**Product**
A cordless robotic pool cleaner that vacuums the floor of above-ground pools.

**Who needs it and why**
- Families with a liner pool up to 50 m² and 2 m deep, who don't want a hose or a mains cable in the water.
- The buyer is a brand that sells online. Its returns come from leaks, short run time, dirt left on the floor and parcels damaged on the way.

**Goals**
- 90 minutes of cleaning per charge; recharged within 4 hours.
- Holds 0.5 kg of wet debris and keeps back sand of 0.2 mm and larger.
- Covers the floor without being steered, and passes creases in the liner.
- Sinks by itself and lands upright. Stops when it is out of the water.
- Emptied and rinsed with wet hands and no tools.

**Limits**
- At most 380 mm long, 320 mm wide and 170 mm high, to suit the brand's carton.
- Dry mass at most 3.5 kg.
- Lifted out full of water by one grip: 70 N.
- Electrics sealed to IP68 at 2 m; chlorinated water and full sun.
- When closed for use, no turning blade within reach of the 5.6 mm finger probe for small children.
- Battery under 100 Wh, to keep parcel shipping simple.
- In its carton, survives drops from 0.8 m.

**Volume and cost**
- 40,000 a year.
- A middle-priced product in a crowded market: cost matters in every piece.

**The maker**
- A plastics moulder with a hand assembly line.
- Moulds should open in one direction; side-moving steel only where nothing else will do.
- Assembly is by screwdriver and simple jigs.

The designer's answer:

**1. What the brief demands**

Three load cases set the structure: 20 kPa of water pressure at 2 m, 70 N on one grip with the body full, and the carton drop. Run time sets the power. The cleaner must also lose its air quickly, or it floats.

**2. Push with the pump's own jet**

Driven wheels need gear motors and more shaft seals. They also need weight: I aim for about 3.5 N on the wheels under water, so at a friction of 0.5 they could push with only 1.75 N. The suction pump already throws water out, so I let that jet drive the robot.

One pump with a diverter could reverse it, but the diverter needs an actuator. I use two pumps, run in turn, each with its own nozzle. Each nozzle passes about 500 mm². At an estimated 73 L/min the jet leaves at 2.4 m/s and pushes with 1.2 kg/s × 2.4 m/s = 3 N.

A hanging acetal flap shuts the idle nozzle, so that the working pump doesn't draw water in there, past the filter.

**3. Motor and battery**

73 L/min at 0.05 bar is 6 W of water power. A small pump with loose clearances wastes about two thirds, so I allow 19 W at the shaft: 0.06 N·m at 3,000 rpm. A brushed 545 motor is rated for that and stalls at 0.22 N·m. It drives the 40 mm impeller directly, on its own bearings.

The pack gives 2.6 A at 11.1 V, or 29 W. Three 18650 cells hold 24 Wh, only 50 minutes. Six hold 48 Wh, or 99 minutes, and stay under the shipping limit.

**4. One dry box, two wet shafts**

Separate cans for motors and battery would need several lids and cable glands. One PC-ABS box, 106 × 130 mm, holds everything electrical under one lid. A 2.8 mm silicone cord in a 2.2 mm groove is squeezed by 21%, with twelve screws round it. At 2 m the water presses the lid on with 0.02 N/mm² × 106 × 130 mm = 276 N.

A magnetic coupling would avoid shaft seals, but adds magnets and a wet bearing to each pump. I use two 5 × 12 × 4 lip seals per shaft, with grease between. The lips see only 0.8 m/s. The shaft is hardened 420 steel: a hard track, at the price of less corrosion resistance than 316.

The motors lose 29 − 19 = 10 W. An aluminium plate spreads it over 95 × 79 mm of the water-washed lid. At 0.2 W/m·K its 3 mm wall then sees a difference of about 20 K.

**5. Steering without a steering motor**

Four wheels stand in a diamond. The side wheels are 40 mm and the end wheels 36 mm, on axles at one height, so the robot rocks by 0.8°. The jet, 125 mm above the floor, tips it onto the leading end wheel. Even with all drag at the floor, 3 N × 125 mm stays below 3.5 N × 142 mm, so it goes no further.

Only the leading wheel steers. With one fork at 5° and the other straight, the robot goes out on an arc of 142 mm / tan 5° = 1.6 m and returns straight, over new floor. The forks are set by hand in 5° steps. A spring pawl holds each with roughly 0.13 N·m, against a few N·mm from the wheel.

**6. Dirt in, dirt kept**

Two floor inlets of 18 × 100 mm take the flow at 0.34 m/s, enough to lift 1 mm sand. Ribbed flaps on them fall shut when the pumps stop. Slit EPDM blades, 1 mm thick, sweep 1.5 mm above the floor, or 0.6 mm at the leading end, and fold back over creases.

A bag would be cheaper, but is unpleasant to rinse. A framed 180 µm mesh spans the joint between shell and tray. The frame's collar stands 0.4 mm clear of the box, which would let 0.2 mm sand past, so it carries a soft lip, 0.35 mm tighter than the box all round. Four acetal latches release the top, the filter lifts out, and the tray tips empty.

**7. Getting the air out**

Wet 180 µm cloth holds air against about 160 mm of water. Two chimneys in the filter frame have 2 mm mouths, which a bubble passes at 15 mm of head; they stand 55 mm high, run up through the deck and open into the pool. If they ended inside the shell, the pumps would draw sand through them. Air under the box would keep the electrodes dry, so four notches of 6 × 2 mm in the rim of the tray's well let it into the tray. Slots and holes in the deck let the air leave the shell. Foam under the pod's lid puts lift above the weight. Two steel blocks balance the pack across the width.

**8. Grips and fingers**

Each handle is 7.94 mm tube of 316 steel with a 1.9 mm wall. As a simple beam over its 168 mm between feet, 70 N gives 2,940 N·mm / 45.5 mm³ = 65 MPa. Four bars in each duct leave slots of 4.6 mm at most. With the tray off, a finger could reach the pump eyes from below, so fins on the box's lid ring them, with slots of 4.5 mm at most.

**9. Making 40,000 a year**

- Shell, tray, caps, pod and lid: moulded ASA, for the sun. The shell needs no slides; its channels and catches face the mould's opening.
- Pod: two slides, one for each nozzle. Holes for hinge pins in pod and tray are drilled in jigs.
- Forks, wheels, latches, outlet flaps: moulded acetal, which slides and springs well. Openings under the forks' barbs let steel through.
- Impellers: glass-filled PA6 in two pieces, welded, since a closed wheel can't leave a simple mould.
- Filter: PP moulded onto cut mesh; the lip is TPE, which bonds to PP, moulded onto the collar in a second mould.
- Gasket, button boot, drain flaps and port plug: pressed silicone. Foam and cloth: die-cut.
- Axles and electrodes: headed 316. Handles: bent and tapped.
- Bought: motors, shaft seals, pack, charging socket, connectors, screws and pins.

**10. Wiring**

All leads stay inside the box, and none crosses the shell-to-tray joint. Pack, motors and charging socket have three plugs that don't fit each other's sockets. The motor leads have loops, so that they plug in with the lid held 70 mm up. Button boot, light pipe, electrodes and charging socket sit in the box's floor.

**11. Assembly and service**

1. Screw the motors to their plate, press the seals into the lid, and screw the plate to the lid in heat paste.
2. Fit electrodes, light pipe, socket, button, ballast, board and padded pack; connect the plugs.
3. Lay in the gasket, close the lid, leak-test at 0.5 bar, and fit the impellers.
4. Build the pod with flaps, foam, lid and duct.
5. Put floats, caps, handles and pod on the shell; hang the drive unit from four screws.
6. Fit forks, scrapers and flaps to the tray; add filter, top and latches.

For repair, four screws free the drive unit and twelve open it.

**12. Check against the brief**

- Size: met, about 341 × 288 × 150 mm against 380 × 320 × 170 mm.
- Mass: 3.0 kg estimated; to be weighed.
- 90 minutes: to be tested; a new pack gives 99 minutes at the estimated load. Worn below 91% of its capacity it misses 90, so a lasting 90 minutes needs cells of higher capacity.
- Charging: 4.3 Ah at 1.67 A is 2.6 hours plus the taper; to be tested against 4 hours.
- 0.5 kg of debris: to be tested; the tray holds an estimated 1.7 L.
- 0.2 mm sand: to be tested. The mesh's openings are 0.18 mm, the lip overlaps the box by 0.35 mm, and a running pump draws water in at the chimneys, not out. The frame's outer rim lies on the tray without a seal: gaps there must stay under 0.2 mm, or it needs a lip too. When the robot is lifted out, a little water leaves by the well's notches unfiltered; what sand it takes is to be tested. So is whether the air leaves and the top lifts off easily.
- 50 m² and creases: to be tested.
- Sinking upright: to be tested.
- Stopping when dry: electrodes sense it; the delay is to be tested.
- Emptying: no tools needed; the latches' pull with wet hands is to be tested.
- 70 N lift: the handle holds, with 65 MPa against a yield of about 205 MPa; latches and shell, which carry the full tray, are to be tested.
- IP68, sun and chlorine: to be tested. Seal wear and pitting of the 420 shafts are the main risks; shafts that pit need a hard coating or a more resistant steel.
- Finger probe: met when closed; the ducts' slots of 4.6 mm, the deck's holes of 5 mm and the mesh stop the 5.6 mm probe. With the tray off, the fins' slots of 4.5 mm keep the 5.6 mm probe from the pump eyes; what they cost in flow is to be tested.
- Battery: met, 48 Wh against 100 Wh.
- Carton drop: to be tested; foam pads hold the pack, but the carton's padding isn't in the model yet.
- Volume: processes suit 40,000 a year. Side-moving steel remains for the pod, forks, latches and outlet flaps; whether drilled holes in the forks and flaps, and latches without finger recesses, could spare it there is to be worked out. Cost: not costed; quotes are needed before release.
- Assembly: mostly by screwdriver and jigs. The maker must say whether he can also solder the leads and weld the impellers ultrasonically.

Two more points stay open. The deck vents, about 240 mm² against 3,600 mm² of inlet, feed the pumps some unfiltered water, and more as the mesh clogs; if that costs too much suction, they need valves. The owner must also turn the robot over to charge it, and reach underneath to start it; the buyer is to be asked about both.

design.py (build123d, millimetres) builds the pieces and their assembly, and ends with product, the parts list, where each made piece names the folder of its shop programs. Its other words: bodies: what moves as one, the first standing still; joins: how the copies of a body hold; joints: a tree, each at 0 in the pose drawn; after: joints that move first; holds_by: the pair that keeps a setting, or hand, or load; flexible: thin and springy; stops: copies that meet at the end of a range; followers: pushed along until they touch; rolls: how it runs on the floor; cables: drawn only; order: each copy with the way it comes from, and how far; show: about six seconds of the product at work; comes_out: pulls right out; along: threaded on before the wire is fixed; limbs: a latch, tab or flap that bends as part of its piece; yearly: how many are made in a year; spec: the ratings, loads, sizes and flows of such a product; drives: what moves each axis; tools: tool points with their payload. Part 1 of 3:

FILE: design.py
"""Cordless pool cleaner. Two pumps run in turn; the jet of each pushes the robot away from its nozzle.

X is the way of travel. The green shell carries the pod, the handles and the sealed drive unit,
and is latched onto the dirt tray with the filter between them.
"""
import functools
from math import asin, atan2, cos, degrees, hypot, radians, sin, sqrt, tan

from build123d import *


WALL = 2.5
DRAFT, FINE_DRAFT = 0.7, 0.55  # ribs, bosses and bores; deep or fitting faces
BOSS_D, PILOT_D, CLEAR_D = 6.4, 2.3, 3.3  # for thread-forming screws of 2.9

# Shell
RIM_Z, SHELL_R, SHELL_DRAFT = 58, 168.5, 1.5
WAIST_X, WAIST_Y, WAIST_ANGLE, WAIST_R, LOBE_R = 59, 131.5, 33, 30, 20
DECK_Z, DECK_FLAT, DECK_BEND, DECK_SLOPE = 112.7, 70, 130, 30  # flat, then an arc, then a cone
TIER_SINK, POCKET_SINK = 2.8, 6.5
# Outlines are the corners (x, y, radius) of one quarter.
TIER_FOOT = [(95.5, 44, 14), (133.5, 89, 7), (115.6, 115.6, 100), (85, 137.5, 8), (43, 99.5, 18)]
TIER_TOP = [(88.5, 39, 14), (131, 88.5, 6), (114, 114, 100), (84.7, 134.5, 6), (38, 92.5, 18)]
POCKET_TOP = [(86.5, 41, 8), (127, 88.3, 5), (109.3, 109.3, 100), (84, 129, 5), (39, 88.5, 8)]
POCKET_FLOOR = [(82, 49, 5), (117, 89.5, 5), (104, 104, 100), (86.5, 119.5, 5), (46, 85, 5)]
SCOOP = [(0, 87, 0.8), (19, 87, 0.77), (38, 87, 0.68), (57, 87.3, 0.72), (76, 96, 0.8)]  # x, height at the waist, rise
MOAT_Z, MOAT_IN, MOAT_OUT = 106.5, 4.5, 12
VENT_AT, VENT_LONG, VENT_WIDE = 83.5, 30, 1.5  # slots that let the air out, on the diagonals
AIR_HOLE_Y, AIR_HOLE_PITCH, AIR_HOLE_D = -84.3, 14, 5
CHANNEL_W, CHANNEL_FROM, CHANNEL_TO, CHANNEL_Z, NOTCH_AT = 28.5, 144, 153.5, 69.5, 164.5  # along the diagonals
CATCH_AT, CATCH_HIGH = 160.6, 1.8  # under the latch's hook
CHEVRONS = [(150.8, 4.6), (153.4, 7)]  # tip, half width
CORNERS = (45, 135, 225, 315)  # a latch lies in each channel
DUCT_PEGS, DUCT_PEG_D = [(0, 33), (0, -33)], 4
ENDS = (0, 180)

# End caps and their floats
CAP_PLAN = [(104, 36, 8), (145, 84.5, 6), (190, 84.5, 0)]
CAP_R, CAP_BACK = 190, 20  # the front is an arc whose centre lies behind the middle
CAP_WALL, CAP_PROUD, CAP_KNEE_Z, CAP_BEVEL = 2.2, 1.4, 70, 55
PANEL_TOP, PANEL_TOP_Z = [(114, 31, 5), (155, 100, 0), (190, 100, 0)], 108
PANEL_FOOT, PANEL_FOOT_Z = [(132, 29.5, 5), (169.5, 97, 0), (190, 97, 0)], 72
PANEL_FLOOR = [(112, 95.3), (144, 86.5), (176, 71.5)]  # radius, height
SHELF_Z = 67.5  # floor of the float chamber
CAP_SCREWS = [(124, 0), (136, 46), (136, -46)]
CAP_VENT_W, CAP_VENT_Z = 4, 104.5  # a slot in the rear wall
FLOAT_T, LID_FLOAT_T = 10, 8

# Pod
POD_HALF, POD_SIDE_R, POD_CORNER_R, POD_TOP, POD_WALL = 61.6, 175, 42.5, 137.5, 2.2
ROOF_Z, ROOF_T = 134, 2
POD_LID_TOP, POD_LID_R, FIELD_IN, FIELD_BEVEL, FIELD_DEEP, RIB_TOP_W, RIB_FOOT_W = 149.6, 13, 18, 5.5, 3.5, 4.5, 11
POD_SCREWS = [(sx * 38, sy * 44) for sx in (1, -1) for sy in (1, -1)]
POD_CORED_Z = 120.5  # the bosses are hollow from above down to here
POD_LID_SCREWS = [(sx * 12, sy * 48) for sx in (1, -1) for sy in (1, -1)]
POD_LID_NOTCH = (6, 1.2)  # four in the lid's rim
NOZZLE_W, NOZZLE_Z, NOZZLE_TOP_X, NOZZLE_RAKE, NOZZLE_WALL, NOZZLE_R = 35.6, 113.5, 73.5, 5.5, 3, 3
FLAP_X, FLAP_Z, FLAP_W, FLAP_T, FLAP_LONG, FLAP_R, KNUCKLE_R, FLAP_OPEN = 70.6, 134.3, 30.4, 1.8, 19, 1.5, 2.6, 80
FLAP_PIN_D, FLAP_PIN_L = 2, 35
HOOD_X = 67.5  # where the nozzle's top wall ends

# Handles
TUBE_D, TUBE_WALL, TUBE_BEND = 7.938, 1.9, 12
FOOT_XY, FOOT_Z, ELBOW = 84, 97, (66, 101.5, 138.5)
FEET = [(sx * FOOT_XY, sy * FOOT_XY) for sy in (1, -1) for sx in (1, -1)]
SOCKET_Z, HANDLE_THREAD, HANDLE_TAP = 75.5, 5, 10

# Latches, measured along the diagonals
LATCH_W, LATCH_AT, LATCH_Z, LATCH_FACE, LATCH_T, LATCH_OPEN = 27.4, 166.4, 47, 170.2, 2.4, 60
LATCH_PIN_D, LATCH_PIN_L, LUG_T, LUG_SINK, RECESS_DEEP = 3, 35, 3, 4, 1.3
TIP_HIGH, TIP_R, NOSE_HIGH = 7.5, 3, 0.9  # the hook's upturned tip and its nose, over the channel's floor
HOOK_ROOT = (2.2, 0, 20.5)  # from the pin: where the hook springs

# Tray
TRAY_Z, FLANGE_OUT, SKIRT_Z = 13, 1, 54.5
WELL_NOTCH = (6, 2)  # four in the rim of the drive unit's well, by which the air under the box leaves
TUB_TOP, TUB_FOOT, TUB_EDGE_R, TUB_CORNER_R = (155, 123, 8), (134, 118, 28), 6, 20  # half length, half width, and how far behind the middle the ends' arcs are centred
LIP_IN, LIP_T, LIP_HIGH = 2.8, 1.8, 4
INLET_X, INLET_W, INLET_L, INLET_TOP = 81, 18, 100, 30
INLET_PIVOT_X, INLET_PIVOT_Z, INLET_STUB_D, INLET_OPEN = 67, 31.5, 3, 60
TOWER_AT, TOWER_Z, STUB_BARB = (66.5, 54.9), 23, 0.55  # under each snap of an inlet flap
SCRAPER_X, SCRAPER_T, SCRAPER_L, SCRAPER_TABS = 62, 2.5, 104, (-44, 0, 44)
BLADE_T, BLADE_Z = 1, 1.5
DRAIN_X, DRAIN_Y, DRAIN_SLOTS, DRAIN_PEGS = 60, 91, 5, [(-12, -13), (12, -13)]

# Wheels and forks
# The guide wheels are the smaller pair: the robot rocks on its side wheels, and the jet tips it onto the guide wheel that leads.
# That one alone steers, so with the two forks set differently the way back is never the way out.
WHEEL_D, GUIDE_WHEEL_D, WHEEL_W, AXLE_D = 40, 36, 16, 4
SIDE_Y, GUIDE_X, TRAIL, GUIDE_SWING, GUIDE_STEP = 104, 139, 3, 20, 5
GUIDE_SET = (5, 0)  # one notch askew at +x, straight at -x
FORK_GAP, CHEEK_T, CHEEK_W, FORK_TOP, FORK_PLATE = 17, 2.8, 24, 45, 3
SOCKET_TOP, BARB_Z, PRONG_T, BARB = 53.5, 53.8, 1.6, 0.7
SIDE_SOCKET, GUIDE_SOCKET_D, PEG_D, SIDE_PEG = (22, 12), 14, 3, 9.8
PAWL_R, PAWL_W, PAWL_T, PAWL_TOP, NOSE_Z, TOOTH_CREST, TOOTH_ROOT = 16.7, 4.4, 1.5, 56.5, 54, 17.25, 18.15  # a guide fork's detent

# Sealed drive unit
BOX_X, BOX_Y, BOX_R, BOX_Z, BOX_TOP, BOX_WALL = 106, 130, 12, 20, 89, 3
BOX_BOSS_Z, BOX_FLANGE, BOX_BOLT_OUT = 76, 10.5, 7
BOX_SCREWS = [(sx * (BOX_X / 2 + BOX_BOLT_OUT), y) for sx in (1, -1) for y in (-45, 0, 45)] + [(x, sy * (BOX_Y / 2 + BOX_BOLT_OUT)) for sy in (1, -1) for x in (-34, 0, 34)]
GASKET_D, GROOVE_W, GROOVE_DEEP, GROOVE_OUT = 2.8, 3.5, 2.2, 0.3
UNIT_SCREWS = [(sx * 70, sy * 24) for sx in (1, -1) for sy in (1, -1)]
PUMP_X, IMPELLER_D, EYE_D, NECK_D = 28, 40, 31, 45
GUARD_R, GUARD_DEEP, GUARD_T, GUARD_TOP, GUARD_TURNS, GUARD_STEPS = 22.4, 4, 2, 103, (-73, -34, -17, 0, 17, 34, 73), 9  # with the plate's bosses, the fins leave slots of 4.5 at most
RING_Z, VANE_Z, DISC_Z, HUB_Z, VANES, VANE_R = 104.5, 109.5, 129.5, 115, 6, 17.8
VOLUTE = [(48.5, 12, 1.2), (41, 23.5, 20), (0.9, 23.5, 23.4), (0.9, -32, 27.5), (52, -32, 20), (56.5, -14.8, 0), (66, -14.8, 0), (66, 15.5, 0)]
BARS, BAR_PITCH, BAR_T, BARS_AT = 4, 5.8, 1.8, (54.8, -1)  # the slots are 4.6 at most
FLOOD_AT, FLOOD_D, BLEEDS, BLEED_W = (2.5, 19.5), 4, [(30, 24.5), (30, -33)], 3
SHAFT_D, SHAFT_END_D, SHAFT_FLAT, SHAFT_TOP, SHAFT_THREAD, SHAFT_TAP = 5, 4, 1.5, 126, 2, 7.5  # the motor's own shaft
SHAFT_CONE = (113, 114.4)  # leads the seals' lips from the small end onto the track
SEAL_Z, SEAL_OD, SEAL_W, SEALS = 93, 12, 4, 2  # lip seals 5 x 12 x 4 in tandem, with grease between them
PLATE_X, PLATE_Y, PLATE_R, PLATE_T = 95, (-56, 23), 4, 2.28
PLATE_SCREWS = [(sx * x, y) for sx in (1, -1) for x, y in ((42, 17.5), (42, -17.5), (14, -42))]
MOTOR_D, MOTOR_L, MOTOR_PILOT, MOTOR_PILOT_L, MOTOR_BOLT, MOTOR_TAG = 35.8, 50, 13, 4.5, 12.5, 11.8  # 545 can
MOTOR_Z, FLOOR_Z = BOX_TOP - PLATE_T, BOX_Z + BOX_WALL
TIE_Z, TIE_W, TIE_T = 62, 2.5, 1  # a cable tie holds each motor's leads to its can
PACK_Y, PACK_L, CELL_D, PACK_H, PAD = 40.8, 69, 18.6, 59, (60, 28, 10)  # 18650 cells, two wide and three high
CRADLE_GAP, CRADLE_HIGH, SIDE_PAD = 2, 18, (20, 8, 3)  # foam in the gap takes a sleeved pack of 67 to 71 by 37 to 39
CLIP_Y, CLIP_Z, LEAD_D = 8, 65.5, 1.8  # a slotted post keeps the pack's leads between the motors
BALLAST_AT, BALLAST, BALLAST_HOLE, BALLAST_PITCH = (35, -38), (25.4, 36, 19.05), 7.2, 13  # trims the pack's weight
RUNNER_X, RUNNER_Y, RUNNER_Z = 27, 20, 13.5  # ribs under the box's floor
BUTTON_AT, BOOT_D, PLUNGER_GAP, CLAMP_Z, CLAMP_T, CLAMP_EARS = (0, -46), 12, 0.8, 32.5, 3.5, 14.5
PORT_AT, PORT_D, PORT_Z, PORT_PIN_Y = (0, -11), 19, 30, 2  # for a sealed two-pin socket M12
PORT_RING, PORT_GROOVE = (12, 1.5), (1.9, 1.15)  # its O-ring, squeezed by 23 %
LAMP_AT, LAMP_D = (0, -32), 4.2
ELECTRODES, ELECTRODE_D, ELECTRODE_L = [(15, -34), (-15, -34)], 3, 23.5
CONTACT_H, CONTACT_T = 4, 0.12  # a spring under the board, which an electrode presses in by 0.5
BOARD_Y, BOARD_Z, BOARD_SIZE, BOARD_R, BOARD_T = -41, 47, (94, 38), 8, 1.6
POST_CORED_Z, BALLAST_CORED_Z = 33.5, 29.5  # the board's posts and the ballast's bosses are hollow from below up to here
BOARD_HOLES = [(s * x, y - BOARD_Y) for x, y in ((BALLAST_AT[0], BALLAST_AT[1] + BALLAST_PITCH / 2), (17, -56)) for s in (1, -1)]
VH, XH = (3.96, 3.94, 8.4, 9.4, 1.14, 15), (2.5, 4.9, 5.8, 7, 0.64, 9.8)  # JST sockets: pitch, width beyond the pins, depth, height, pin, top of the plug
SOCKET_ROW, SOCKETS = 13, {"J1": (0, 3, VH), "J2": (-21, 4, VH), "J3": (26, 2, XH)}  # x, poles, series: no plug fits another's socket
SWITCH_H = 9.5  # 6 x 6 tactile switch
MESH_T, FRAME_IN, FRAME_T, FRAME_RIBS = 0.3, 5.1, 2.2, (0, 47, 90, 133)
CHIMNEYS, CHIMNEY_HIGH, CHIMNEY_BORE, CHIMNEY_MOUTH = [(0, 85), (0, -85)], 55, 4, 2  # they end just above the deck
COLLAR_LIP, COLLAR_ROOM = (2.4, -0.5, 0.6), (1.2, 3)  # the lip's outside and mouth, from the box's outline, and its thickness; the room below it


# ---------------------------------------------------------------- drawing aids

def polar(r, angle):
    return r * cos(radians(angle)), r * sin(radians(angle))


def all_round(quarter):
    """The corners of one quarter, mirrored into a whole outline."""
    half = quarter + [(-x, y, r) for x, y, r in quarter[::-1]]
    return half + [(-x, -y, r) for x, y, r in half]


def both_sides(half):
    return [(x, -y, r) for x, y, r in half] + half[::-1]


def grown(corners, by):
    """An anticlockwise outline, moved outward."""
    out = []
    for before, (x, y, r), after in zip(corners[-1:] + corners, corners, corners[1:] + corners[:1]):
        a, b = (Vector(x, y) - Vector(before[:2])).normalized(), (Vector(after[:2]) - Vector(x, y)).normalized()
        shift = Vector(a.Y + b.Y, -a.X - b.X) * (by / (1 + a.dot(b)))
        out.append((x + shift.X, y + shift.Y, r and max(r + (by if a.cross(b).Z > 0 else -by), 0.5)))
    return out


def rounded_path(points, radii, close=True):
    """Straights and arcs through the corner points, in order."""
    ends, arcs = [], []
    for before, at, after, r in zip(points[-1:] + points, points, points[1:] + points[:1], radii):
        a, b = (before - at).normalized(), (after - at).normalized()
        half = radians(a.get_angle(b)) / 2
        run = r and r / tan(half)
        ends.append((at + a * run, at + b * run))
        arcs.append(r and Edge.make_three_point_arc(ends[-1][0], at + (a + b).normalized() * (r / sin(half) - r), ends[-1][1]))
    lines = [Edge.make_line(p[1], q[0]) for p, q in zip(ends, ends[1:] + ends[:1])]
    edges = [edge for pair in zip(arcs, lines) for edge in pair if edge]
    return edges if close else edges[:-1]


def rounded_edges(corners):
    return rounded_path([Vector(c[:2]) for c in corners], [c[2] for c in corners])


def rounded(corners):
    return Face(Wire(rounded_edges(corners)))


def oblong(x, y, r=0, at=(0, 0)):
    return rounded([(at[0] + sx * x / 2, at[1] + sy * y / 2, r) for sx, sy in ((1, -1), (1, 1), (-1, 1), (-1, -1))])


def disc(d, at=(0, 0)):
    return Face(Wire.make_circle(d / 2, Plane((*at, 0))))


def discs(d, places):
    return [disc(d, at) for at in places]


def drafted(outline, z0, z1, draft=DRAFT):
    """Outlines raised from z0, where they have their size, to z1, where the draft has made them smaller."""
    rise, solids = (0, 0, abs(z1 - z0)), []
    for face in outline if isinstance(outline, list) else outline.faces():
        face = face if face.normal_at().Z > 0 else -face
        solid = Solid.extrude_taper(face, rise, draft) if draft else Solid.extrude(face, rise)
        solids.append(Pos(0, 0, z0) * (solid if (solid.center().Z > 0) == (z1 > z0) else solid.mirror(Plane.XY)))
    return solids


def ruled(*levels):
    """A solid through (outline, height) levels."""
    return Solid.make_loft([Pos(0, 0, z) * outline.faces()[0].outer_wire() for outline, z in levels], ruled=True)


def turned(profile):
    """A solid of revolution from (radius, height) or (radius, height, corner radius) points."""
    return Solid.revolve(Plane.XZ * rounded([(*p, 0)[:3] for p in profile]), 360, Axis.Z)


def both_ways(outline, half, draft=DRAFT):
    """An outline drawn out to both sides of its parting plane with draft."""
    return drafted(outline, 0, half, draft)[0].fuse(*drafted(outline, 0, -half, draft)).solid()


def across(profile, half, draft=DRAFT):
    """A profile in XZ, drawn out to both sides of y = 0."""
    return [Rot(90, 0, 0) * both_ways(rounded([(*p, 0)[:3] for p in profile]), half, draft)]


def around(shapes, angles):
    return [Rot(0, 0, a) * s for a in angles for s in (shapes if isinstance(shapes, list) else [shapes])]


def quarters(shape):
    pair = [shape, shape.mirror(Plane.XZ)]
    return around(pair, ENDS)


def bore_y(d, x, z, long):
    return Solid.make_cylinder(d / 2, long, Plane((x, -long / 2, z), z_dir=(0, 1, 0)))


def pin_bore(d, long):
    """A moulded bore along y that leads a pin in and grips its middle."""
    half = [(0.487 * d, 2.7), (d / 2 + 0.02, 3), (d / 2 + 0.02 + long / 200, long / 2), (0, long / 2)]
    return Rot(90, 0, 0) * turned([(r, -y) for r, y in half[::-1]] + half)


def pilots(places, z, way, deep):
    """Blind holes for thread-forming screws, with a lead-in; way is +1 if they run up from z."""
    hole = turned([(0, -way), (1.5, -way), (1.5, 0), (PILOT_D / 2 + 0.02, 0.5 * way), (PILOT_D / 2 + 0.02 - deep / 104, deep * way), (0, deep * way)])
    return [Pos(x, y, z) * hole for x, y in places]


def blended(solid, *blends):
    """Rounds, in turn, the sharp edges that each (radius, test) picks by the edge's middle point."""
    for radius, picks in blends:
        faces = {}
        for face in solid.faces():
            for edge in face.edges():
                faces.setdefault(edge, []).append(face)
        sharp = [e for e, pair in faces.items() if len(pair) == 2 and pair[0].normal_at(e @ 0.5).get_angle(pair[1].normal_at(e @ 0.5)) > 6]
        solid = solid.fillet(radius, [edge for edge in sharp if picks(edge @ 0.5) and abs((edge % 0.5).Z) < 0.7])
    return solid


def near(outline, p, within):
    return outline.outer_wire().distance_to(Vector(p.X, p.Y)) < within


# ---------------------------------------------------------------- outlines that several pieces share

def cap_arc(by=0.0):
    """The circle of the front of the cap at +x."""
    return Rot(0, 0, 180) * disc(2 * (CAP_R + by), (CAP_BACK, 0))


def plan(by=0.0, notched=False):
    """The body in plan: a circle with a waist on each side, and a notch behind each latch."""
    far = polar(80, WAIST_ANGLE)
    waist = [(WAIST_X, WAIST_Y, WAIST_R), (WAIST_X + far[0], WAIST_Y + far[1], 0)]
    waist = rounded(grown(waist + [(-x, y, r) for x, y, r in waist[::-1]], -by))
    with BuildSketch() as outline:
        add(Rot(0, 0, 90) * disc(2 * (SHELL_R + by)))
        add(around(waist, ENDS), mode=Mode.SUBTRACT)
        fillet([v for v in outline.vertices() if abs(hypot(v.X, v.Y) - SHELL_R - by) < 0.01 and abs(v.Y) > 1], LOBE_R + by)
        for behind_cap in around(cap_arc(by - CAP_WALL - 0.6), ENDS):
            add(behind_cap, mode=Mode.INTERSECT)
        if notched:
            add(around(oblong(40, CHANNEL_W - 2 * min(by, 0), at=(NOTCH_AT + min(by, 0) + 20, 0)), CORNERS), mode=Mode.SUBTRACT)
    return outline.face()


def pod_plan(by=0.0):
    """The pod in plan: four flat arcs and four corner arcs."""
    side, corner, back = POD_SIDE_R + by, POD_CORNER_R + by, POD_SIDE_R - POD_HALF
    turn = 45 - degrees(asin(back * sin(radians(45)) / (POD_SIDE_R - POD_CORNER_R)))
    x, y = polar(side, turn)
    centre = (POD_SIDE_R - POD_CORNER_R) * sin(radians(turn))
    tip = centre + corner / sqrt(2)
    quarter = [Edge.make_three_point_arc((x - back, -y), (side - back, 0), (x - back, y)), Edge.make_three_point_arc((x - back, y), (tip, tip), (y, x - back))]
    return Face(Wire(around(quarter, (0, 90, 180, 270))))


def box_plan(by=0.0):
    return oblong(BOX_X + 2 * by, BOX_Y + 2 * by, BOX_R + by)


def deck_z(r, sink=0.0):
    """Height of the deck at radius r, or of a surface sunk below it."""
    bend = DECK_BEND - sink
    run = min(max(r - DECK_FLAT, 0), bend * sin(radians(DECK_SLOPE)))
    return DECK_Z - DECK_BEND + sqrt(bend ** 2 - run ** 2) - max(r - DECK_FLAT - run, 0) * tan(radians(DECK_SLOPE))


def on_deck(p, sink=0.0):
    return abs(p.Z - deck_z(hypot(p.X, p.Y), sink)) < 0.03


@functools.cache
def dome(sink=0.0, out=182):
    """All that lies under the deck, or under a surface sunk below it."""
    bend = DECK_BEND - sink
    crest = DECK_FLAT + bend * tan(radians(DECK_SLOPE / 2))
    return turned([(0, 40), (out, 40), (out, deck_z(out, sink)), (crest, DECK_Z - sink, bend), (0, DECK_Z - sink)])


def terrace(low, low_sink, high, high_sink):
    """The room inside a sloping bank that runs from one outline on the deck to another on a higher level."""
    def draped(corners, sink):
        return [[Vector(p.X, p.Y, deck_z(hypot(p.X, p.Y), sink)) for p in (edge @ (k / 4) for k in range(5))] for edge in rounded_edges(corners)]

    def ring(part, z=None):
        rows = [[a + (b - a) * part for a, b in zip(*pair)] for pair in zip(draped(low, low_sink), draped(high, high_sink))]
        return Wire([Edge.make_spline([Vector(p.X, p.Y, z or p.Z) for p in row], parameters=list(range(5))) for row in rows])

    return Solid.make_loft([ring(-0.3, 50), ring(-0.3), ring(1.3), ring(1.3, 125)], ruled=True)


# ---------------------------------------------------------------- shell, caps, pod and handles

def scoop(sink):
    """The sloping face above each waist."""
    rows = [(-x, z, rise) for x, z, rise in SCOOP[:0:-1]] + SCOOP
    return Solid.make_loft([Wire.make_polygon([(x, y, z - 1.27 * sink + (WAIST_Y - y) * rise) for y in (98, 140)] + [(x, y, 135) for y in (140, 98)]) for x, z, rise in rows])


def channel(sink):
    """The ramp and notch in which a latch lies."""
    top, ramp = deck_z(CHANNEL_FROM, POCKET_SINK), CHANNEL_TO - CHANNEL_FROM
    side = [(CHANNEL_FROM - ramp / 2, top + (top - CHANNEL_Z) / 2, 0), (CHANNEL_TO, CHANNEL_Z, 0), (NOTCH_AT - 0.2, CHANNEL_Z, 0), (NOTCH_AT + 0.2, 46, 0), (190, 46, 0), (190, 110, 0), (CHANNEL_FROM - ramp / 2, 110, 0)]
    with BuildPart() as cut:
        extrude(Plane.XZ * rounded(grown(side, sink)), 20, both=True)
        add(drafted(oblong(90, CHANNEL_W + 2 * sink + 1.2, at=(165, 0)), 108, 48), mode=Mode.INTERSECT)
    return cut.solid()


@functools.cache
def shell_skin(sink=0.0):
    """The shell's outer body, or with sink its hollow."""
    cap = both_sides(CAP_PLAN)
    with BuildPart() as tier:
        add(dome(sink))
        add(terrace(grown(all_round(TIER_FOOT), -0.4 * sink), TIER_SINK + sink, grown(all_round(TIER_TOP), -0.4 * sink), sink), mode=Mode.INTERSECT)
    with BuildPart() as pocket:
        add(terrace(grown(POCKET_FLOOR, 0.4 * sink), POCKET_SINK + sink, grown(POCKET_TOP, 0.4 * sink), sink))
        add(dome(POCKET_SINK + sink), mode=Mode.SUBTRACT)
    with BuildPart() as skin:
        add(dome(TIER_SINK + sink, 180))
        add(tier.part)
        add(drafted(plan(-sink), RIM_Z - 0.4 * sink, 120, SHELL_DRAFT), mode=Mode.INTERSECT)
        add(quarters(pocket.solid()), mode=Mode.SUBTRACT)
        add(around(scoop(sink), ENDS), mode=Mode.SUBTRACT)
        add(around(channel(sink), CORNERS), mode=Mode.SUBTRACT)
        add(ruled((pod_plan(MOAT_IN + 0.4 * sink), MOAT_Z - sink), (pod_plan(MOAT_OUT + 1.2 + 0.4 * sink), DECK_Z + 1 - sink)), mode=Mode.SUBTRACT)
        add(around(drafted(rounded(grown(cap, 0.65 + sink)), 115, SHELF_Z - sink, 0.6), ENDS), mode=Mode.SUBTRACT)
    return skin.solid()


def blended_shell():
    edge, foot = plan(), rounded(all_round(TIER_FOOT))

    def in_channel(p):
        return abs(abs(p.X) - abs(p.Y)) / sqrt(2) < CHANNEL_W / 2 + 0.9 and hypot(p.X, p.Y) > CHANNEL_FROM - 6

    return blended(shell_skin(),
                   (3, lambda p: on_deck(p, TIER_SINK) and abs(p.X) < SCOOP[-1][0] and abs(p.Y) > 98 and not near(foot, p, 0.5) and not near(edge, p, 1.2)),  # top of each scoop
                   (1, lambda p: p.Z > CHANNEL_Z + 1.5 and abs(p.Y) > CAP_PLAN[1][1] + 1.5 and near(edge, p, 1.2) and not in_channel(p)),  # shoulder
                   (2, lambda p: on_deck(p) and hypot(p.X, p.Y) < 90),  # rim of the moat
                   (1.5, lambda p: on_deck(p) and not in_channel(p)),  # edges of the upper tier
                   (1, lambda p: on_deck(p, TIER_SINK) and near(foot, p, 0.5)))  # its foot


def handle_pad(sink=0.0):
    """The low cone round a handle's foot, square to the pocket's floor; with sink, its hollow."""
    r = FOOT_XY * sqrt(2)
    tilt = degrees(asin((r - DECK_FLAT) / (DECK_BEND - POCKET_SINK)))
    return Pos(r - 0.5, 0, deck_z(r - 0.5, POCKET_SINK)) * Rot(0, tilt, 0) * Pos(0, 0, -sink) * turned([(0, -1.5), (14.5, -1.5), (8.5, 1.6, 3), (0, 1.6)])


def make_shell():
    cap_screws = [(s * x, y) for s in (1, -1) for x, y in CAP_SCREWS]
    ramp = (deck_z(CHANNEL_FROM, POCKET_SINK) - CHANNEL_Z) / (CHANNEL_TO - CHANNEL_FROM)
    with BuildPart() as shell:
        add(blended_shell())
        add(shell_skin(WALL), mode=Mode.SUBTRACT)
        # bead round the pod's foot
        add(ruled((pod_plan(2.6), MOAT_Z - 0.5), (pod_plan(1.7), MOAT_Z + 1)).cut(*drafted(pod_plan(0.3), MOAT_Z + 2, MOAT_Z - 1)))
        # handle sockets, flared where the tube leans away
        add(around(handle_pad(), CORNERS))
        add(around(handle_pad(WALL + 0.6), CORNERS), mode=Mode.SUBTRACT)
        with BuildPart(mode=Mode.PRIVATE) as socket:  # with four gussets
            side = [(7, SOCKET_Z + 0.5), (17, SOCKET_Z + 14.5), (17.2, MOAT_Z)]
            gussets = across(side + [(-x, z) for x, z in side[::-1]], 2, 0)[0] & drafted(oblong(40, 2), MOAT_Z, SOCKET_Z, FINE_DRAFT)[0]
            add(around(gussets, CORNERS[:2]))
            add(turned([(0, SOCKET_Z - WALL), (6.2, SOCKET_Z - WALL), (6.7, MOAT_Z), (0, MOAT_Z)]))
        for x, y in FEET:
            add(Pos(x, y) * socket.solid() & dome(POCKET_SINK + 1))
        mouth = ruled((disc(TUBE_D + 0.2), SOCKET_Z), (disc(TUBE_D + 0.6), FOOT_Z - 5), (disc(TUBE_D + 4.6, (-1.2, 1.2)), FOOT_Z + 6))
        add(quarters(Pos(FOOT_XY, FOOT_XY) * mouth), mode=Mode.SUBTRACT)
        add(drafted(discs(HANDLE_THREAD + 0.5, FEET), SOCKET_Z + 1, SOCKET_Z - 4, 0), mode=Mode.SUBTRACT)
        # catch and chevrons in each channel
        catch = [(CATCH_AT - 0.5, CHANNEL_Z - 0.5), (NOTCH_AT - 0.5, CHANNEL_Z - 0.5), (NOTCH_AT - 0.6, CHANNEL_Z + CATCH_HIGH, 0.8), (CATCH_AT + CATCH_HIGH, CHANNEL_Z + CATCH_HIGH, 0.5)]
        add(around(across(catch, 11, 0), CORNERS))
        for tip, half in CHEVRONS:
            vee = rounded([(x, y, 0.3) for x, y in ((0, 0), (-half, half), (-half - 1.1, half - 1.1), (-2.2, 0), (-half - 1.1, 1.1 - half), (-half, -half))])
            add(around(Pos(tip, 0, CHANNEL_Z + (CHANNEL_TO - tip) * ramp - 0.5) * Solid.extrude(Rot(0, degrees(atan2(ramp, 1)), 0) * vee, (-0.1, 0, 1.8)), CORNERS))
        # air vents
        add(around(drafted(oblong(VENT_WIDE, VENT_LONG, 0.7, (VENT_AT, 0)), 116, 106, 0), CORNERS), mode=Mode.SUBTRACT)
        add(drafted(oblong(50, 10, 4.9, (0, AIR_HOLE_Y)), 120, 106, 0)[0] - dome(0.5), mode=Mode.SUBTRACT)
        add(drafted(discs(AIR_HOLE_D, [(k * AIR_HOLE_PITCH, AIR_HOLE_Y) for k in (-1, 1)]), 116, 106, 0), mode=Mode.SUBTRACT)
        add(drafted(discs(CHIMNEY_MOUTH + 4.8, CHIMNEYS), 116, 106, 0), mode=Mode.SUBTRACT)  # the filter's chimneys pass through
        add(drafted(discs(DUCT_PEG_D, DUCT_PEGS), MOAT_Z - 1, DECK_Z, 2))  # they locate the duct
        # opening for the pumps, screw holes, bosses for the drive unit, ribs that hold the filter down
        add(drafted(oblong(2 * PUMP_X + NECK_D + 0.6, NECK_D + 0.6, NECK_D / 2), MOAT_Z + 2, MOAT_Z - 5, 0), mode=Mode.SUBTRACT)
        add(drafted(discs(CLEAR_D, POD_SCREWS), MOAT_Z + 2, MOAT_Z - 5, 0), mode=Mode.SUBTRACT)
        add(drafted(discs(CLEAR_D, cap_screws), SHELF_Z + 2, SHELF_Z - 5, 0), mode=Mode.SUBTRACT)
        for boss in drafted(discs(BOSS_D + 0.4, UNIT_SCREWS), DECK_Z, BOX_TOP + BOX_WALL):
            add(boss & shell_skin(WALL / 2))
        add(pilots(UNIT_SCREWS, BOX_TOP + BOX_WALL, 1, 16), mode=Mode.SUBTRACT)
        add(quarters(drafted(oblong(1.8, 6, at=(30, WAIST_Y - 4.5)), 92, SHELF_Z - WALL, 0.6)[0] & shell_skin(WALL / 2)))
    return shell.part


def cap_skin(sink=0.0):
    """An end cap's outer body, or with sink its hollow."""
    edge, rise = CAP_R - sink, 45
    with BuildPart() as panel:
        add(ruled((rounded(grown(both_sides(PANEL_FOOT), 1.1 * sink)), PANEL_FOOT_Z), (rounded(grown(both_sides(PANEL_TOP), 1.1 * sink)), PANEL_TOP_Z)))
        with BuildSketch(Plane.XZ):
            with BuildLine():
                floor = ThreePointArc(*[(r, z - 1.08 * sink) for r, z in PANEL_FLOOR])
                Polyline(floor @ 1, (195, 60), (195, 50), (0, 50), (0, (floor @ 0).Y), floor @ 0)
            make_face()
        add(revolve(axis=Axis.Z, mode=Mode.PRIVATE).rotate(Axis.Z, 180), mode=Mode.SUBTRACT)
    knee = CAP_KNEE_Z - 0.36 * sink
    with BuildPart() as skin:
        add(drafted(rounded(grown(both_sides(CAP_PLAN), -sink)), RIM_Z - sink, 115, 0.6))
        add(Rot(0, 0, 180) * dome(sink - CAP_PROUD), mode=Mode.INTERSECT)
        add(Pos(-CAP_BACK, 0) * Rot(0, 0, 180) * turned([(0, 50), (edge + 0.1, 50), (edge - 0.3, knee, 1.5), (edge - 0.3 - rise / tan(radians(CAP_BEVEL)), knee + rise), (0, 120)]), mode=Mode.INTERSECT)
        add(panel.part, mode=Mode.SUBTRACT)
    return skin.solid()


def cap_vent():
    """Lets the air out from under a cap, which would else lift that end of the robot."""
    return drafted(oblong(8, CAP_VENT_W, at=(CAP_PLAN[0][0], 0)), SHELF_Z - 1, CAP_VENT_Z)


def make_end_cap():
    edge = rounded(both_sides(CAP_PLAN))
    with BuildPart() as cap:
        add(blended(cap_skin(), (2, lambda p: p.Z > CAP_KNEE_Z + 2 and not near(edge, p, 0.8)), (1.5, lambda p: p.Z > RIM_Z + 5 and near(edge, p, 0.8))))
        add(cap_skin(CAP_WALL), mode=Mode.SUBTRACT)
        # its sides stand on the shelf, its front hangs over the shell's skirt
        add(drafted(cap_arc(-CAP_WALL - 0.15), RIM_Z - 1, SHELF_Z, 1.5), mode=Mode.SUBTRACT)
        add(cap_vent(), mode=Mode.SUBTRACT)
        for boss in drafted(discs(BOSS_D + 0.6, CAP_SCREWS), 105, SHELF_Z):
            add(boss & cap_skin(CAP_WALL / 2))
        for x, y in CAP_SCREWS:
            add(pilots([(x, y)], SHELF_Z, 1, 22 if y == 0 else 16), mode=Mode.SUBTRACT)
    return cap.part


def flap_place():
    """From the flap's own axes (its pin is the y axis) to the nozzle at +x."""
    return Pos(FLAP_X, 0, FLAP_Z) * Rot(0, -NOZZLE_RAKE, 0)


def nozzle():
    """One nozzle's outer body and its passage, which ends in the flap's seat."""
    along = Plane.YZ
    with BuildPart() as body:
        add(along * drafted(rounded([(s * NOZZLE_W / 2, z - 0.1, r) for s, z, r in ((1, NOZZLE_Z, NOZZLE_R), (1, POD_TOP, 1), (-1, POD_TOP, 1), (-1, NOZZLE_Z, NOZZLE_R))]), POD_HALF - 6, 80)[0])
        add(drafted(pod_plan(-1.2), MOAT_Z, POD_TOP + 1, 1), mode=Mode.SUBTRACT)
        split(bisect_by=Plane((NOZZLE_TOP_X, 0, POD_TOP), z_dir=(cos(radians(NOZZLE_RAKE)), 0, sin(radians(NOZZLE_RAKE)))), keep=Keep.BOTTOM)
    floor, seat = NOZZLE_Z + NOZZLE_WALL - 0.4, KNUCKLE_R - FLAP_T
    with BuildPart() as recess:
        extrude(Plane.XZ * rounded([(seat, -FLAP_LONG - 0.4, 0), (seat + 12, -FLAP_LONG - 1.9, 0), (seat + 12, 10, 0), (seat, 10, 0)]), FLAP_W / 2 + 0.3, both=True)
        fillet(recess.edges().group_by(Axis.Z)[1], FLAP_R + 0.2)
    with BuildPart() as passage:
        add(along * drafted(oblong(NOZZLE_W - 2 * NOZZLE_WALL, ROOF_Z - floor + 0.2, 0.8, (0, (ROOF_Z + floor) / 2 + 0.1)), 80, POD_HALF - 8)[0])
        add(flap_place() * Rot(0, -FINE_DRAFT, 0) * recess.solid())
        add(Solid.make_box(12, FLAP_W + 0.6, 12, Plane((HOOD_X, -FLAP_W / 2 - 0.3, FLAP_Z - KNUCKLE_R - 0.3))))
    return body.solid(), passage.solid()


def make_pod(drilled=True):
    body, passage = nozzle()
    with BuildPart() as pod:
        add(drafted(pod_plan(), MOAT_Z, POD_TOP, 1))
        add(drafted(pod_plan(-POD_WALL), MOAT_Z, ROOF_Z, 1), mode=Mode.SUBTRACT)
        add(drafted(pod_plan(-POD_WALL - 0.4), POD_TOP, ROOF_Z + ROOF_T, 1), mode=Mode.SUBTRACT)
        add(around(body, ENDS))
        add(around(passage, ENDS), mode=Mode.SUBTRACT)
        if drilled:
            add(around(bore_y(FLAP_PIN_D + 0.2, FLAP_X, FLAP_Z, NOZZLE_W + 2), ENDS), mode=Mode.SUBTRACT)
        # bosses that reach down to the deck, holes for the lid's screws, and holes that flood and drain the lid
        add(drafted(discs(BOSS_D + 0.6, POD_SCREWS), ROOF_Z + 1, MOAT_Z))
        add(pilots(POD_SCREWS, MOAT_Z, 1, POD_CORED_Z - MOAT_Z - WALL), mode=Mode.SUBTRACT)
        add(drafted(discs(4, POD_SCREWS), ROOF_Z + ROOF_T, POD_CORED_Z), mode=Mode.SUBTRACT)
        add(drafted(discs(CLEAR_D, POD_LID_SCREWS + [(0, 55), (0, -55)]), ROOF_Z - 1, POD_TOP, 0), mode=Mode.SUBTRACT)
    return pod.part


def pod_lid_skin(sink=0.0):
    foot, top = ROOF_Z + ROOF_T, POD_LID_TOP - sink

    def field(by, rib):
        return pod_plan(by + 0.4 * sink) & oblong(200, 100, at=(0, 50 + rib / 2 - 0.4 * sink))

    with BuildPart() as skin:
        add(drafted(pod_plan(-POD_WALL - 0.65 - sink), foot - 0.1 * sink, top, 8))
        fillet(skin.edges().group_by(Axis.Z)[-1], POD_LID_R - sink)
        add(around(ruled((field(-FIELD_IN - FIELD_BEVEL, RIB_FOOT_W), top - FIELD_DEEP), (field(-FIELD_IN, RIB_TOP_W), top)), ENDS), mode=Mode.SUBTRACT)
    return skin.solid()


def pod_lid_notches():
    """Air and water pass under the lid's rim, below the pod's edge."""
    wide, high = POD_LID_NOTCH
    return around(drafted(oblong(16, wide, at=(POD_HALF + 2, 0)), ROOF_Z + ROOF_T - 1, ROOF_Z + ROOF_T + high, 5), CORNERS)


def make_pod_lid():
    with BuildPart() as lid:
        add(blended(pod_lid_skin(), (1.5, lambda p: p.Z > POD_LID_TOP - FIELD_DEEP - 1)))
        add(pod_lid_skin(POD_WALL), mode=Mode.SUBTRACT)
        add(pod_lid_notches(), mode=Mode.SUBTRACT)
        for boss in drafted(discs(BOSS_D, POD_LID_SCREWS), POD_LID_TOP, ROOF_Z + ROOF_T):
            add(boss & pod_lid_skin(POD_WALL / 2))
        add(pilots(POD_LID_SCREWS, ROOF_Z + ROOF_T, 1, 11), mode=Mode.SUBTRACT)
    return lid.part


def make_outlet_flap():
    """Hangs from its knuckle. Two heels meet the nozzle's top wall when it is fully open."""
    hood = flap_place().inverse() * Pos(HOOD_X, 0, POD_TOP - 0.25)
    reach, meets = hypot(hood.position.X, hood.position.Z) + 0.8, degrees(atan2(hood.position.Z, hood.position.X)) - FLAP_OPEN
    tip = polar(reach, meets)
    with BuildPart() as flap:
        add(drafted(oblong(FLAP_T, FLAP_W, at=(KNUCKLE_R - FLAP_T / 2, 0)), 0, -FLAP_LONG, FINE_DRAFT))
        fillet(flap.edges().group_by(Axis.Z)[0].filter_by(Axis.X), FLAP_R)
        add(bore_y(2 * KNUCKLE_R, 0, 0, FLAP_W))
        add(across([(2, -6), (KNUCKLE_R - 0.1, -6), (KNUCKLE_R + 0.7, -4.5), (KNUCKLE_R + 0.8, 0), (1.8, 1.5)], FLAP_W / 2, 0)[0] & ruled((oblong(20, 21), -7), (oblong(20, 29), 0), (oblong(20, 28.8), 2)))
        heel = across([(1, -1.5), (5.5, -0.8), (5.6, 0), (5.4, tip[1] - 0.8, 0.6), tip, polar(1.5, meets)], 2, 0)[0] & both_ways(oblong(20, 3), 8)
        add([Pos(0, y) * heel for y in (8.5, -8.5)])
        add(pin_bore(FLAP_PIN_D, FLAP_W), mode=Mode.SUBTRACT)
    return flap.part


def handle_points():
    x, y, z = ELBOW
    leg = [Vector(FOOT_XY, FOOT_XY, SOCKET_Z), Vector(FOOT_XY, FOOT_XY, FOOT_Z), Vector(x, y, z)]
    return leg + [Vector(-p.X, p.Y, p.Z) for p in leg[::-1]]


def make_handle():
    """The ends turn upright inside the sockets, so that the handle goes in from above."""
    points = handle_points()
    with BuildPart() as handle:
        with BuildSketch(Plane(points[0])):
            Circle(TUBE_D / 2)
            Circle(TUBE_D / 2 - TUBE_WALL, mode=Mode.SUBTRACT)
        sweep(path=Wire(rounded_path(points, [0] + [TUBE_BEND] * 4 + [0], close=False)))
        add(drafted(discs(HANDLE_THREAD, [(FOOT_XY, FOOT_XY), (-FOOT_XY, FOOT_XY)]), SOCKET_Z, SOCKET_Z + HANDLE_TAP, 0), mode=Mode.SUBTRACT)
    return handle.part


def make_latch():
    """Its pin is the y axis. A finger pulls the upturned tip, and the nose springs 0.6 over the shell's catch. A rib stops it against the tray's rim when shut, the heel when open."""
    face, nose, floor = LATCH_FACE - LATCH_AT, CATCH_AT - LATCH_AT, CHANNEL_Z - LATCH_Z
    back, notch, tip = face - LATCH_T, NOTCH_AT - LATCH_AT, nose - 1.4
    rim = (notch - 2.2, SKIRT_Z - LATCH_Z)
    heel = polar(hypot(*rim), degrees(atan2(rim[1], rim[0])) + LATCH_OPEN)
    hook = [(face - 0.7, floor + 4.4, 2.2), (tip + 3.6, floor + 4.8, 2), (tip + 1.8, floor + TIP_HIGH, 0.8), (tip, floor + TIP_HIGH, 0.6), (tip, floor + NOSE_HIGH + 1, 0.5),
            (nose - 0.2, floor + NOSE_HIGH, 0.4), (nose + NOSE_HIGH, floor + NOSE_HIGH, 0.4), (nose + 2.2, floor + 2.2, 0.5), (nose + 2.3, floor + 3.3, 0.5), (back - 0.5, floor + 2.7, 1.5), (back, 17)]
    rib = [(back, 9.2, 0.5), (notch, 9.2), (notch, 8), (back, 8, 0.5)]
    side = [(face, -3.8, 3), (face, 17), *hook, *rib, (back, 3.4, 1), (-2.8, 2.2), (heel[0] + 0.3, heel[1] + 0.2), heel, (heel[0] + 0.3, -2.6), (-2.5, -3.8)]
    with BuildPart() as latch:
        add(across(side, LATCH_W / 2, FINE_DRAFT))
        add(drafted(oblong(2 * TIP_R, 2 * LATCH_W, at=(tip, 0)) - oblong(20, LATCH_W + 0.1, TIP_R, (tip + 10, 0)), floor, floor + TIP_HIGH + 1, 0), mode=Mode.SUBTRACT)  # the tip's round corners
        add(Plane.YZ * drafted(oblong(LATCH_W - 6, 15.5, 1.5, (0, 14.2)), face + 0.5, face - RECESS_DEEP, 15)[0], mode=Mode.SUBTRACT)  # finger recess
        add([Plane.YZ * groove for groove in drafted([oblong(LATCH_W - 6, 2.2, 1, (0, z)) for z in (3.8, 0.3)], face + 0.3, face - 0.9, 15)], mode=Mode.SUBTRACT)
        add(pin_bore(LATCH_PIN_D, LATCH_W), mode=Mode.SUBTRACT)
    return latch.part


# ---------------------------------------------------------------- tray, wheels and filter

def tub_plan(z, sink=0.0, wells=False):
    """Section of the tray's lower body at height z; the wheels stand in wells that open outward."""
    up = (z - TRAY_Z) / (RIM_Z - TRAY_Z)
    tip, half, back = (foot + (top - foot) * up - sink * slant for foot, top, slant in zip(TUB_FOOT, TUB_TOP, (1.08, 1, 0)))
    corner = sqrt((tip + back) ** 2 - half ** 2) - back
    with BuildSketch() as outline:
        add(Face(Wire(around([Edge.make_three_point_arc((corner, -half), (tip, 0), (corner, half)), Edge.make_line((corner, half), (-corner, half))], ENDS))))
        fillet(outline.vertices(), TUB_CORNER_R - sink)
        if wells:
            room = sink + 1.5 * (1 - up)
            add(around(oblong(46 + 2 * room, 80, 7 + room, (0, SIDE_Y + 24.5 - room)), ENDS), mode=Mode.SUBTRACT)
            fillet([v for v in outline.vertices() if abs(v.Y) > half - 0.01 and abs(v.X) < 35], 19 - sink)
            add(around(oblong(80, 44 + 2 * room, 4 + room, (GUIDE_X + 18 - room, 0)), ENDS), mode=Mode.SUBTRACT)
            fillet([v for v in outline.vertices() if hypot(abs(v.X) + back, v.Y) > tip + back - 0.01 and abs(v.Y) < 35], 8 - sink)
    return outline.face()


@functools.cache
def tub(sink=0.0):
    """The tray's lower body, or with sink its hollow."""
    foot, step, top = TRAY_Z + sink, FORK_TOP + sink, RIM_Z + 0.4 * sink - 0.5
    with BuildPart() as body:
        add(ruled((tub_plan(foot, sink, True), foot), (tub_plan(step, sink, True), step)))
        fillet(body.edges().group_by(Axis.Z)[0], TUB_EDGE_R - sink)
        add(ruled((tub_plan(step + 2, sink), step), (tub_plan(top + 2, sink), top)))
    return body.solid()


def inlet_plan(by=0.0):
    return oblong(INLET_W + 2 * by, INLET_L + 2 * by, 2 + by, (INLET_X, 0))


def sector(r0, r1, half):
    return Face(Wire([Edge.make_three_point_arc(*[polar(r0, a) for a in (half, 0, -half)]), Edge.make_line(polar(r0, -half), polar(r1, -half)),
                      Edge.make_three_point_arc(*[polar(r1, a) for a in (-half, 0, half)]), Edge.make_line(polar(r1, half), polar(r0, half))]))


def at_guide(shape):
    """From a guide fork's swivel, looking inboard, to the tray."""
    return Pos(GUIDE_X, 0) * Rot(0, 0, 180) * shape


def pawl_slot():
    """The arc in which a guide fork's pawl swings: a notch for each setting, and a stop at each end."""
    steps = 2 * GUIDE_SWING // GUIDE_STEP
    teeth = [(*polar(TOOTH_CREST if k % 2 else TOOTH_ROOT, k * GUIDE_STEP / 2), 0) for k in range(steps + 2)]
    end = [(*tuple(Vector(r, PAWL_W / 2 + 0.12).rotate(Axis.Z, GUIDE_SWING))[:2], 0) for r in (TOOTH_CREST - 0.1, PAWL_R - PAWL_T - 0.8)]
    half = teeth + end + [(*polar(PAWL_R - PAWL_T - 0.6, GUIDE_SWING / 2), 0)]
    outline = [(x, -y, r) for x, y, r in half[:0:-1]] + half
    return at_guide(ruled((rounded(grown(outline, -0.11)), FORK_TOP), (rounded(outline), PAWL_TOP)))


def stub_window():
    """Steel that comes up through a tower, to free the snap arm of an inlet flap's stub and form its barb."""
    barb_z = INLET_PIVOT_Z + 1.4
    return drafted(oblong(6, 3.6, at=TOWER_AT), TRAY_Z, TOWER_Z - 2) + drafted(oblong(1.7, 3.2, at=(INLET_PIVOT_X - 1.45, TOWER_AT[1])), TOWER_Z - 3, barb_z, FINE_DRAFT)


def drain_slots():
    return [oblong(3, 16, 1.4, (DRAIN_X + 6 * (k - (DRAIN_SLOTS - 1) / 2), DRAIN_Y)) for k in range(DRAIN_SLOTS)]


def make_tray(drilled=True):
    floor, under = TRAY_Z + WALL, RIM_Z - WALL
    with BuildSketch() as rim:
        add(plan(FLANGE_OUT, notched=True))
        add(around(cap_arc(0.4) & oblong(100, 2 * CAP_PLAN[1][1] + 0.8, at=(150, 0)), ENDS))
    with BuildPart() as tray:
        add(drafted(rim.face(), RIM_Z, SKIRT_Z, 1))
        add(drafted(plan(-2.2, notched=True), SKIRT_Z, under, 0), mode=Mode.SUBTRACT)
        add(tub())
        # lip that locates the shell
        add(drafted(plan(-LIP_IN, notched=True), RIM_Z, RIM_Z + LIP_HIGH, 3))
        add(drafted(plan(-LIP_IN - LIP_T + 0.2, notched=True), RIM_Z + LIP_HIGH, RIM_Z, 3), mode=Mode.SUBTRACT)
        # lugs of the latches
        with BuildPart(mode=Mode.PRIVATE) as lugs:
            add(drafted([oblong(36, LUG_T, at=(158, s * (CHANNEL_W + LUG_T - 0.1) / 2)) for s in (1, -1)], RIM_Z, 40, FINE_DRAFT))
            add(across([(144, 40.5), (LATCH_FACE + 0.9, 40.5, 5), (LATCH_FACE + 1.2, RIM_Z), (144, RIM_Z)], 20, 0), mode=Mode.INTERSECT)
            if drilled:
                r, mouth = LATCH_PIN_D / 2 + 0.1, CHANNEL_W / 2 + LUG_T - 0.15
                half = [(r, mouth - LUG_SINK / 2 + r), (LUG_SINK / 2 + 0.5, mouth + 0.5), (0, mouth + 0.5)]
                add(Pos(LATCH_AT, 0, LATCH_Z) * Rot(90, 0, 0) * turned([(x, -y) for x, y in half[::-1]] + half), mode=Mode.SUBTRACT)
        add(around(list(lugs.solids()), CORNERS))
        add(tub(WALL), mode=Mode.SUBTRACT)
        # well for the drive unit
        add(drafted(box_plan(3.8), floor - 1, RIM_Z, 1))
        add(drafted(box_plan(1.5), TRAY_Z, RIM_Z, 1), mode=Mode.SUBTRACT)
        wide, high = WELL_NOTCH
        add(drafted([oblong(wide, BOX_Y + 12), oblong(BOX_X + 12, wide)], RIM_Z + 1, RIM_Z - high, 0), mode=Mode.SUBTRACT)
        # raised inlets; the flaps' stubs snap under a barb on each cheek
        add(around(drafted(inlet_plan(2.3), floor - 1, INLET_TOP, 1), ENDS))
        add(around(drafted(inlet_plan(0.3), TRAY_Z, INLET_TOP, 1), ENDS), mode=Mode.SUBTRACT)
        r = INLET_STUB_D / 2 + 0.1
        barb = r - INLET_STUB_D + STUB_BARB
        throat = [(barb + 0.05, 0), (r, 0), (r + 0.1, 5), (barb - 1.4, 5), (barb - 0.01, 2)]
        with BuildPart(mode=Mode.PRIVATE) as cheek:
            add(drafted(oblong(10, 7.6, 1, TOWER_AT), floor - 1, TOWER_Z))
            add(drafted(oblong(7.9, 2.8, at=(INLET_PIVOT_X, TOWER_AT[1])), TOWER_Z, INLET_PIVOT_Z + 4, FINE_DRAFT))
            add([Pos(INLET_PIVOT_X, 0, INLET_PIVOT_Z) * across(throat, 60, 0)[0], bore_y(2 * r, INLET_PIVOT_X, INLET_PIVOT_Z, 120)], mode=Mode.SUBTRACT)
        add(quarters(cheek.solid()))
        add([copy for steel in stub_window() for copy in quarters(steel)], mode=Mode.SUBTRACT)
        # slots for the scrapers' tabs; drain grilles with holes for the flaps' pegs
        add(around(drafted([oblong(SCRAPER_T + 0.1, 8.1, at=(SCRAPER_X, y)) for y in SCRAPER_TABS], TRAY_Z - 1, floor + 1, 0), ENDS), mode=Mode.SUBTRACT)
        add(around(drafted(drain_slots() + discs(3, [(DRAIN_X + x, DRAIN_Y + y) for x, y in DRAIN_PEGS]), TRAY_Z - 1, floor + 1, 0), ENDS), mode=Mode.SUBTRACT)
        # sockets of the forks, with a hole for the peg or a toothed wall for the pawl
        long, wide = SIDE_SOCKET
        add(around(drafted([oblong(long + 4.2, wide + 3.8, 2, (0, SIDE_Y)), disc(GUIDE_SOCKET_D + 4.2, (GUIDE_X, 0))], FORK_TOP + 1, SOCKET_TOP), ENDS))
        add(around(drafted([oblong(long + 0.5, wide + 0.5, 0.3, (0, SIDE_Y)), disc(GUIDE_SOCKET_D + 0.5, (GUIDE_X, 0))], FORK_TOP, SOCKET_TOP), ENDS), mode=Mode.SUBTRACT)
        add(around(drafted(disc(PEG_D + 0.3, (0, SIDE_Y - SIDE_PEG)), FORK_TOP - 1, FORK_TOP + WALL + 1, 0), ENDS), mode=Mode.SUBTRACT)
        add(around(drafted(at_guide(sector(PAWL_R + 0.1, TOOTH_ROOT + 2, GUIDE_SWING + 5)), FORK_TOP + 1, PAWL_TOP), ENDS))
        add(around(pawl_slot(), ENDS), mode=Mode.SUBTRACT)
    return tray.part


def ribbed_wheel(d):
    """About the y axis: rim, web, hub and eight ribs a side."""
    r, half = d / 2, WHEEL_W / 2
    side = [(r - 0.15, half, 2.6), (r - 3.1, half), (r - 3.3, 1.2, 1), (4.8, 1.2, 1), (4.5, half), (AXLE_D / 2 + 0.22, half)]
    with BuildPart() as wheel:
        add(Rot(90, 0, 0) * turned([(r, 0)] + side + [(AXLE_D / 2 + 0.12, 0)] + [(p[0], -p[1], *p[2:]) for p in side[::-1]]))
        for way in (1, -1):
            add([Rot(90, 0, 0) * rib for rib in around(drafted(oblong(r - 5.5, 1.3, at=(r / 2 + 1, 0)), 0, way * (half - 1.5)), range(20, 380, 45))])
    return wheel.part


def make_wheel():
    return ribbed_wheel(WHEEL_D)


def make_guide_wheel():
    return ribbed_wheel(GUIDE_WHEEL_D)


def axle_holes(x):
    return [Pos(0, side * 20, 0) * bore_y(AXLE_D + play, x, WHEEL_D / 2, 40) for side, play in ((1, 0.1), (-1, -0.1))]

def fork_legs(x):
    """The two cheeks that carry the axle at x."""
    low, under = WHEEL_D / 2 - 8.5, FORK_TOP - FORK_PLATE
    with BuildPart() as legs:
        add(drafted([oblong(CHEEK_W + 4, CHEEK_T + 0.3, at=(x, s * (FORK_GAP + CHEEK_T) / 2)) for s in (1, -1)], under, low - 1, FINE_DRAFT))
        add(across([(x - CHEEK_W / 2 + 0.5, low, 8), (x + CHEEK_W / 2 - 0.5, low, 8), (x + CHEEK_W / 2, under + 1), (x - CHEEK_W / 2, under + 1)], 20, 0), mode=Mode.INTERSECT)
        add(axle_holes(x), mode=Mode.SUBTRACT)
    return legs.part


def prong(at):
    """Section of a snap prong whose outer face stands at radius or distance `at`."""
    return [(at - PRONG_T - 0.3, FORK_TOP - 0.5), (at - 0.12, FORK_TOP - 0.5), (at, BARB_Z), (at + BARB, BARB_Z), (at + BARB - 0.03, BARB_Z + 0.5), (at - 0.6, BARB_Z + 3), (at - PRONG_T + 0.1, BARB_Z + 3)]


def side_window():
    """Under each barb the plate is open, so that the mould needs no slide."""
    return oblong(BARB + 1.2, SIDE_SOCKET[1] + 0.4, at=(SIDE_SOCKET[0] / 2 - 0.13 + (BARB + 1.2) / 2, 0))


def guide_window():
    return sector(GUIDE_SOCKET_D / 2 - 0.13, GUIDE_SOCKET_D / 2 + BARB + 0.6, 42)


def make_side_fork():
    with BuildPart() as fork:
        add(drafted(oblong(32, 25, 4), FORK_TOP, FORK_TOP - FORK_PLATE))
        add(fork_legs(0))
        blade = across(prong(SIDE_SOCKET[0] / 2), 10, 0)[0] & drafted(oblong(40, SIDE_SOCKET[1]), FORK_TOP - 1, 60)[0]
        add(around(blade, ENDS))
        add(around(drafted(side_window(), FORK_TOP, FORK_TOP - FORK_PLATE, 0), ENDS), mode=Mode.SUBTRACT)
        add(Pos(0, -SIDE_PEG, FORK_TOP) * turned([(0, -0.5), (PEG_D / 2, -0.5), (PEG_D / 2, 2.5), (PEG_D / 2 - 0.5, 3.2), (0, 3.2)]))  # clocks it
    return fork.part


def make_guide_fork():
    """Turned by hand to suit the pool: it bends the run on which it leads. The pawl's nose springs 0.7 from notch to notch."""
    with BuildPart() as fork:
        add(drafted(oblong(2 * PAWL_R, 26, 3.5), FORK_TOP, FORK_TOP - FORK_PLATE))
        add(fork_legs(TRAIL))
        blade = turned(prong(GUIDE_SOCKET_D / 2)) & drafted(rounded([(2, -1.6, 0), (12, -9.6, 0), (12, 9.6, 0), (2, 1.6, 0)]), FORK_TOP - 1, 60)[0]
        add(around(blade, ENDS))
        add(around(drafted(guide_window(), FORK_TOP, FORK_TOP - FORK_PLATE, 0), ENDS), mode=Mode.SUBTRACT)
        add(drafted(oblong(PAWL_T, PAWL_W, at=(PAWL_T / 2 - PAWL_R, 0)), FORK_TOP, PAWL_TOP, FINE_DRAFT))
        add(drafted(rounded([(0.3 - PAWL_R, -1.35, 0), (0.3 - PAWL_R, 1.35, 0), (0.1 - TOOTH_ROOT, 0, 0.15)]), NOSE_Z, PAWL_TOP, FINE_DRAFT))
    return fork.part


AXLE_L = FORK_GAP + 2 * CHEEK_T + 0.5
AXLE_PROFILE = [(0, -AXLE_L), (AXLE_D / 2 - 0.4, -AXLE_L), (AXLE_D / 2, 0.7 - AXLE_L), (AXLE_D / 2, 0), (4.2, 0), (4.2, 0.7), (3.6, 1.5), (2, 2.1), (0, 2.3)]


def make_axle():
    with BuildPart() as axle:
        add(turned(AXLE_PROFILE))
    return axle.part


def mesh_plan():
    return plan(-FRAME_IN - 2.5, notched=True) - box_plan(3.2) - discs(CHIMNEY_BORE + 4, CHIMNEYS)


def make_mesh():
    """Nylon cloth of 180 micrometres."""
    with BuildPart() as mesh:
        extrude(mesh_plan(), MESH_T, dir=(0, 0, 1))
    return mesh.part


def chimney_bores():
    """Wet cloth holds air. It leaves by two chimneys, whose height is more than the head that a bubble needs at their mouth."""
    return [Pos(*at) * turned([(0, 0), (CHIMNEY_BORE / 2, 0), (CHIMNEY_MOUTH / 2, CHIMNEY_HIGH), (0, CHIMNEY_HIGH)]) for at in CHIMNEYS]


def make_filter_frame():
    """Moulded onto the mesh. The shell holds its rim down, the drive unit its collar."""
    rim_high, collar_high = SHELF_Z - WALL - RIM_Z, BOX_BOSS_Z - RIM_Z - COLLAR_LIP[2]
    edge = plan(-FRAME_IN, notched=True)
    with BuildPart() as frame:
        add(drafted(edge, 0, rim_high, 1))
        add(drafted(plan(-FRAME_IN - 1.8, notched=True), rim_high, FRAME_T, 1), mode=Mode.SUBTRACT)
        add(drafted(tub_plan(RIM_Z, WALL + 1), rim_high, -1, 1), mode=Mode.SUBTRACT)
        inside = drafted(plan(-FRAME_IN - 1, notched=True), 0, rim_high, 0)[0]
        for rib in around(drafted(oblong(360, 2.6), 0, rim_high - 3, 2), FRAME_RIBS):
            add(rib & inside)
        add(drafted(box_plan(6.5), 0, FRAME_T, 1))
        add(drafted(box_plan(2.7), 0, collar_high))
        add(drafted(box_plan(0.25), collar_high, -1, 0.6), mode=Mode.SUBTRACT)
        add(drafted(box_plan(COLLAR_ROOM[0]), collar_high, collar_high - COLLAR_ROOM[1]), mode=Mode.SUBTRACT)  # the lip bends into it
        add(drafted(discs(CHIMNEY_BORE + 10, CHIMNEYS), 0, FRAME_T, 1))
        add([ruled((disc(CHIMNEY_BORE + 3.6, at), 1), (disc(CHIMNEY_MOUTH + 3.4, at), CHIMNEY_HIGH)) for at in CHIMNEYS])
        add(chimney_bores(), mode=Mode.SUBTRACT)
        add(make_mesh(), mode=Mode.SUBTRACT)
    return frame.part


def make_filter_lip():
    """Moulded onto the collar's top. The box bends it down and so closes the gap to sand."""
    outside, mouth, thick = COLLAR_LIP
    top = BOX_BOSS_Z - RIM_Z
    with BuildPart() as lip:
        add(drafted(box_plan(outside) - box_plan(mouth), top - thick, top, 0))
    return lip.part
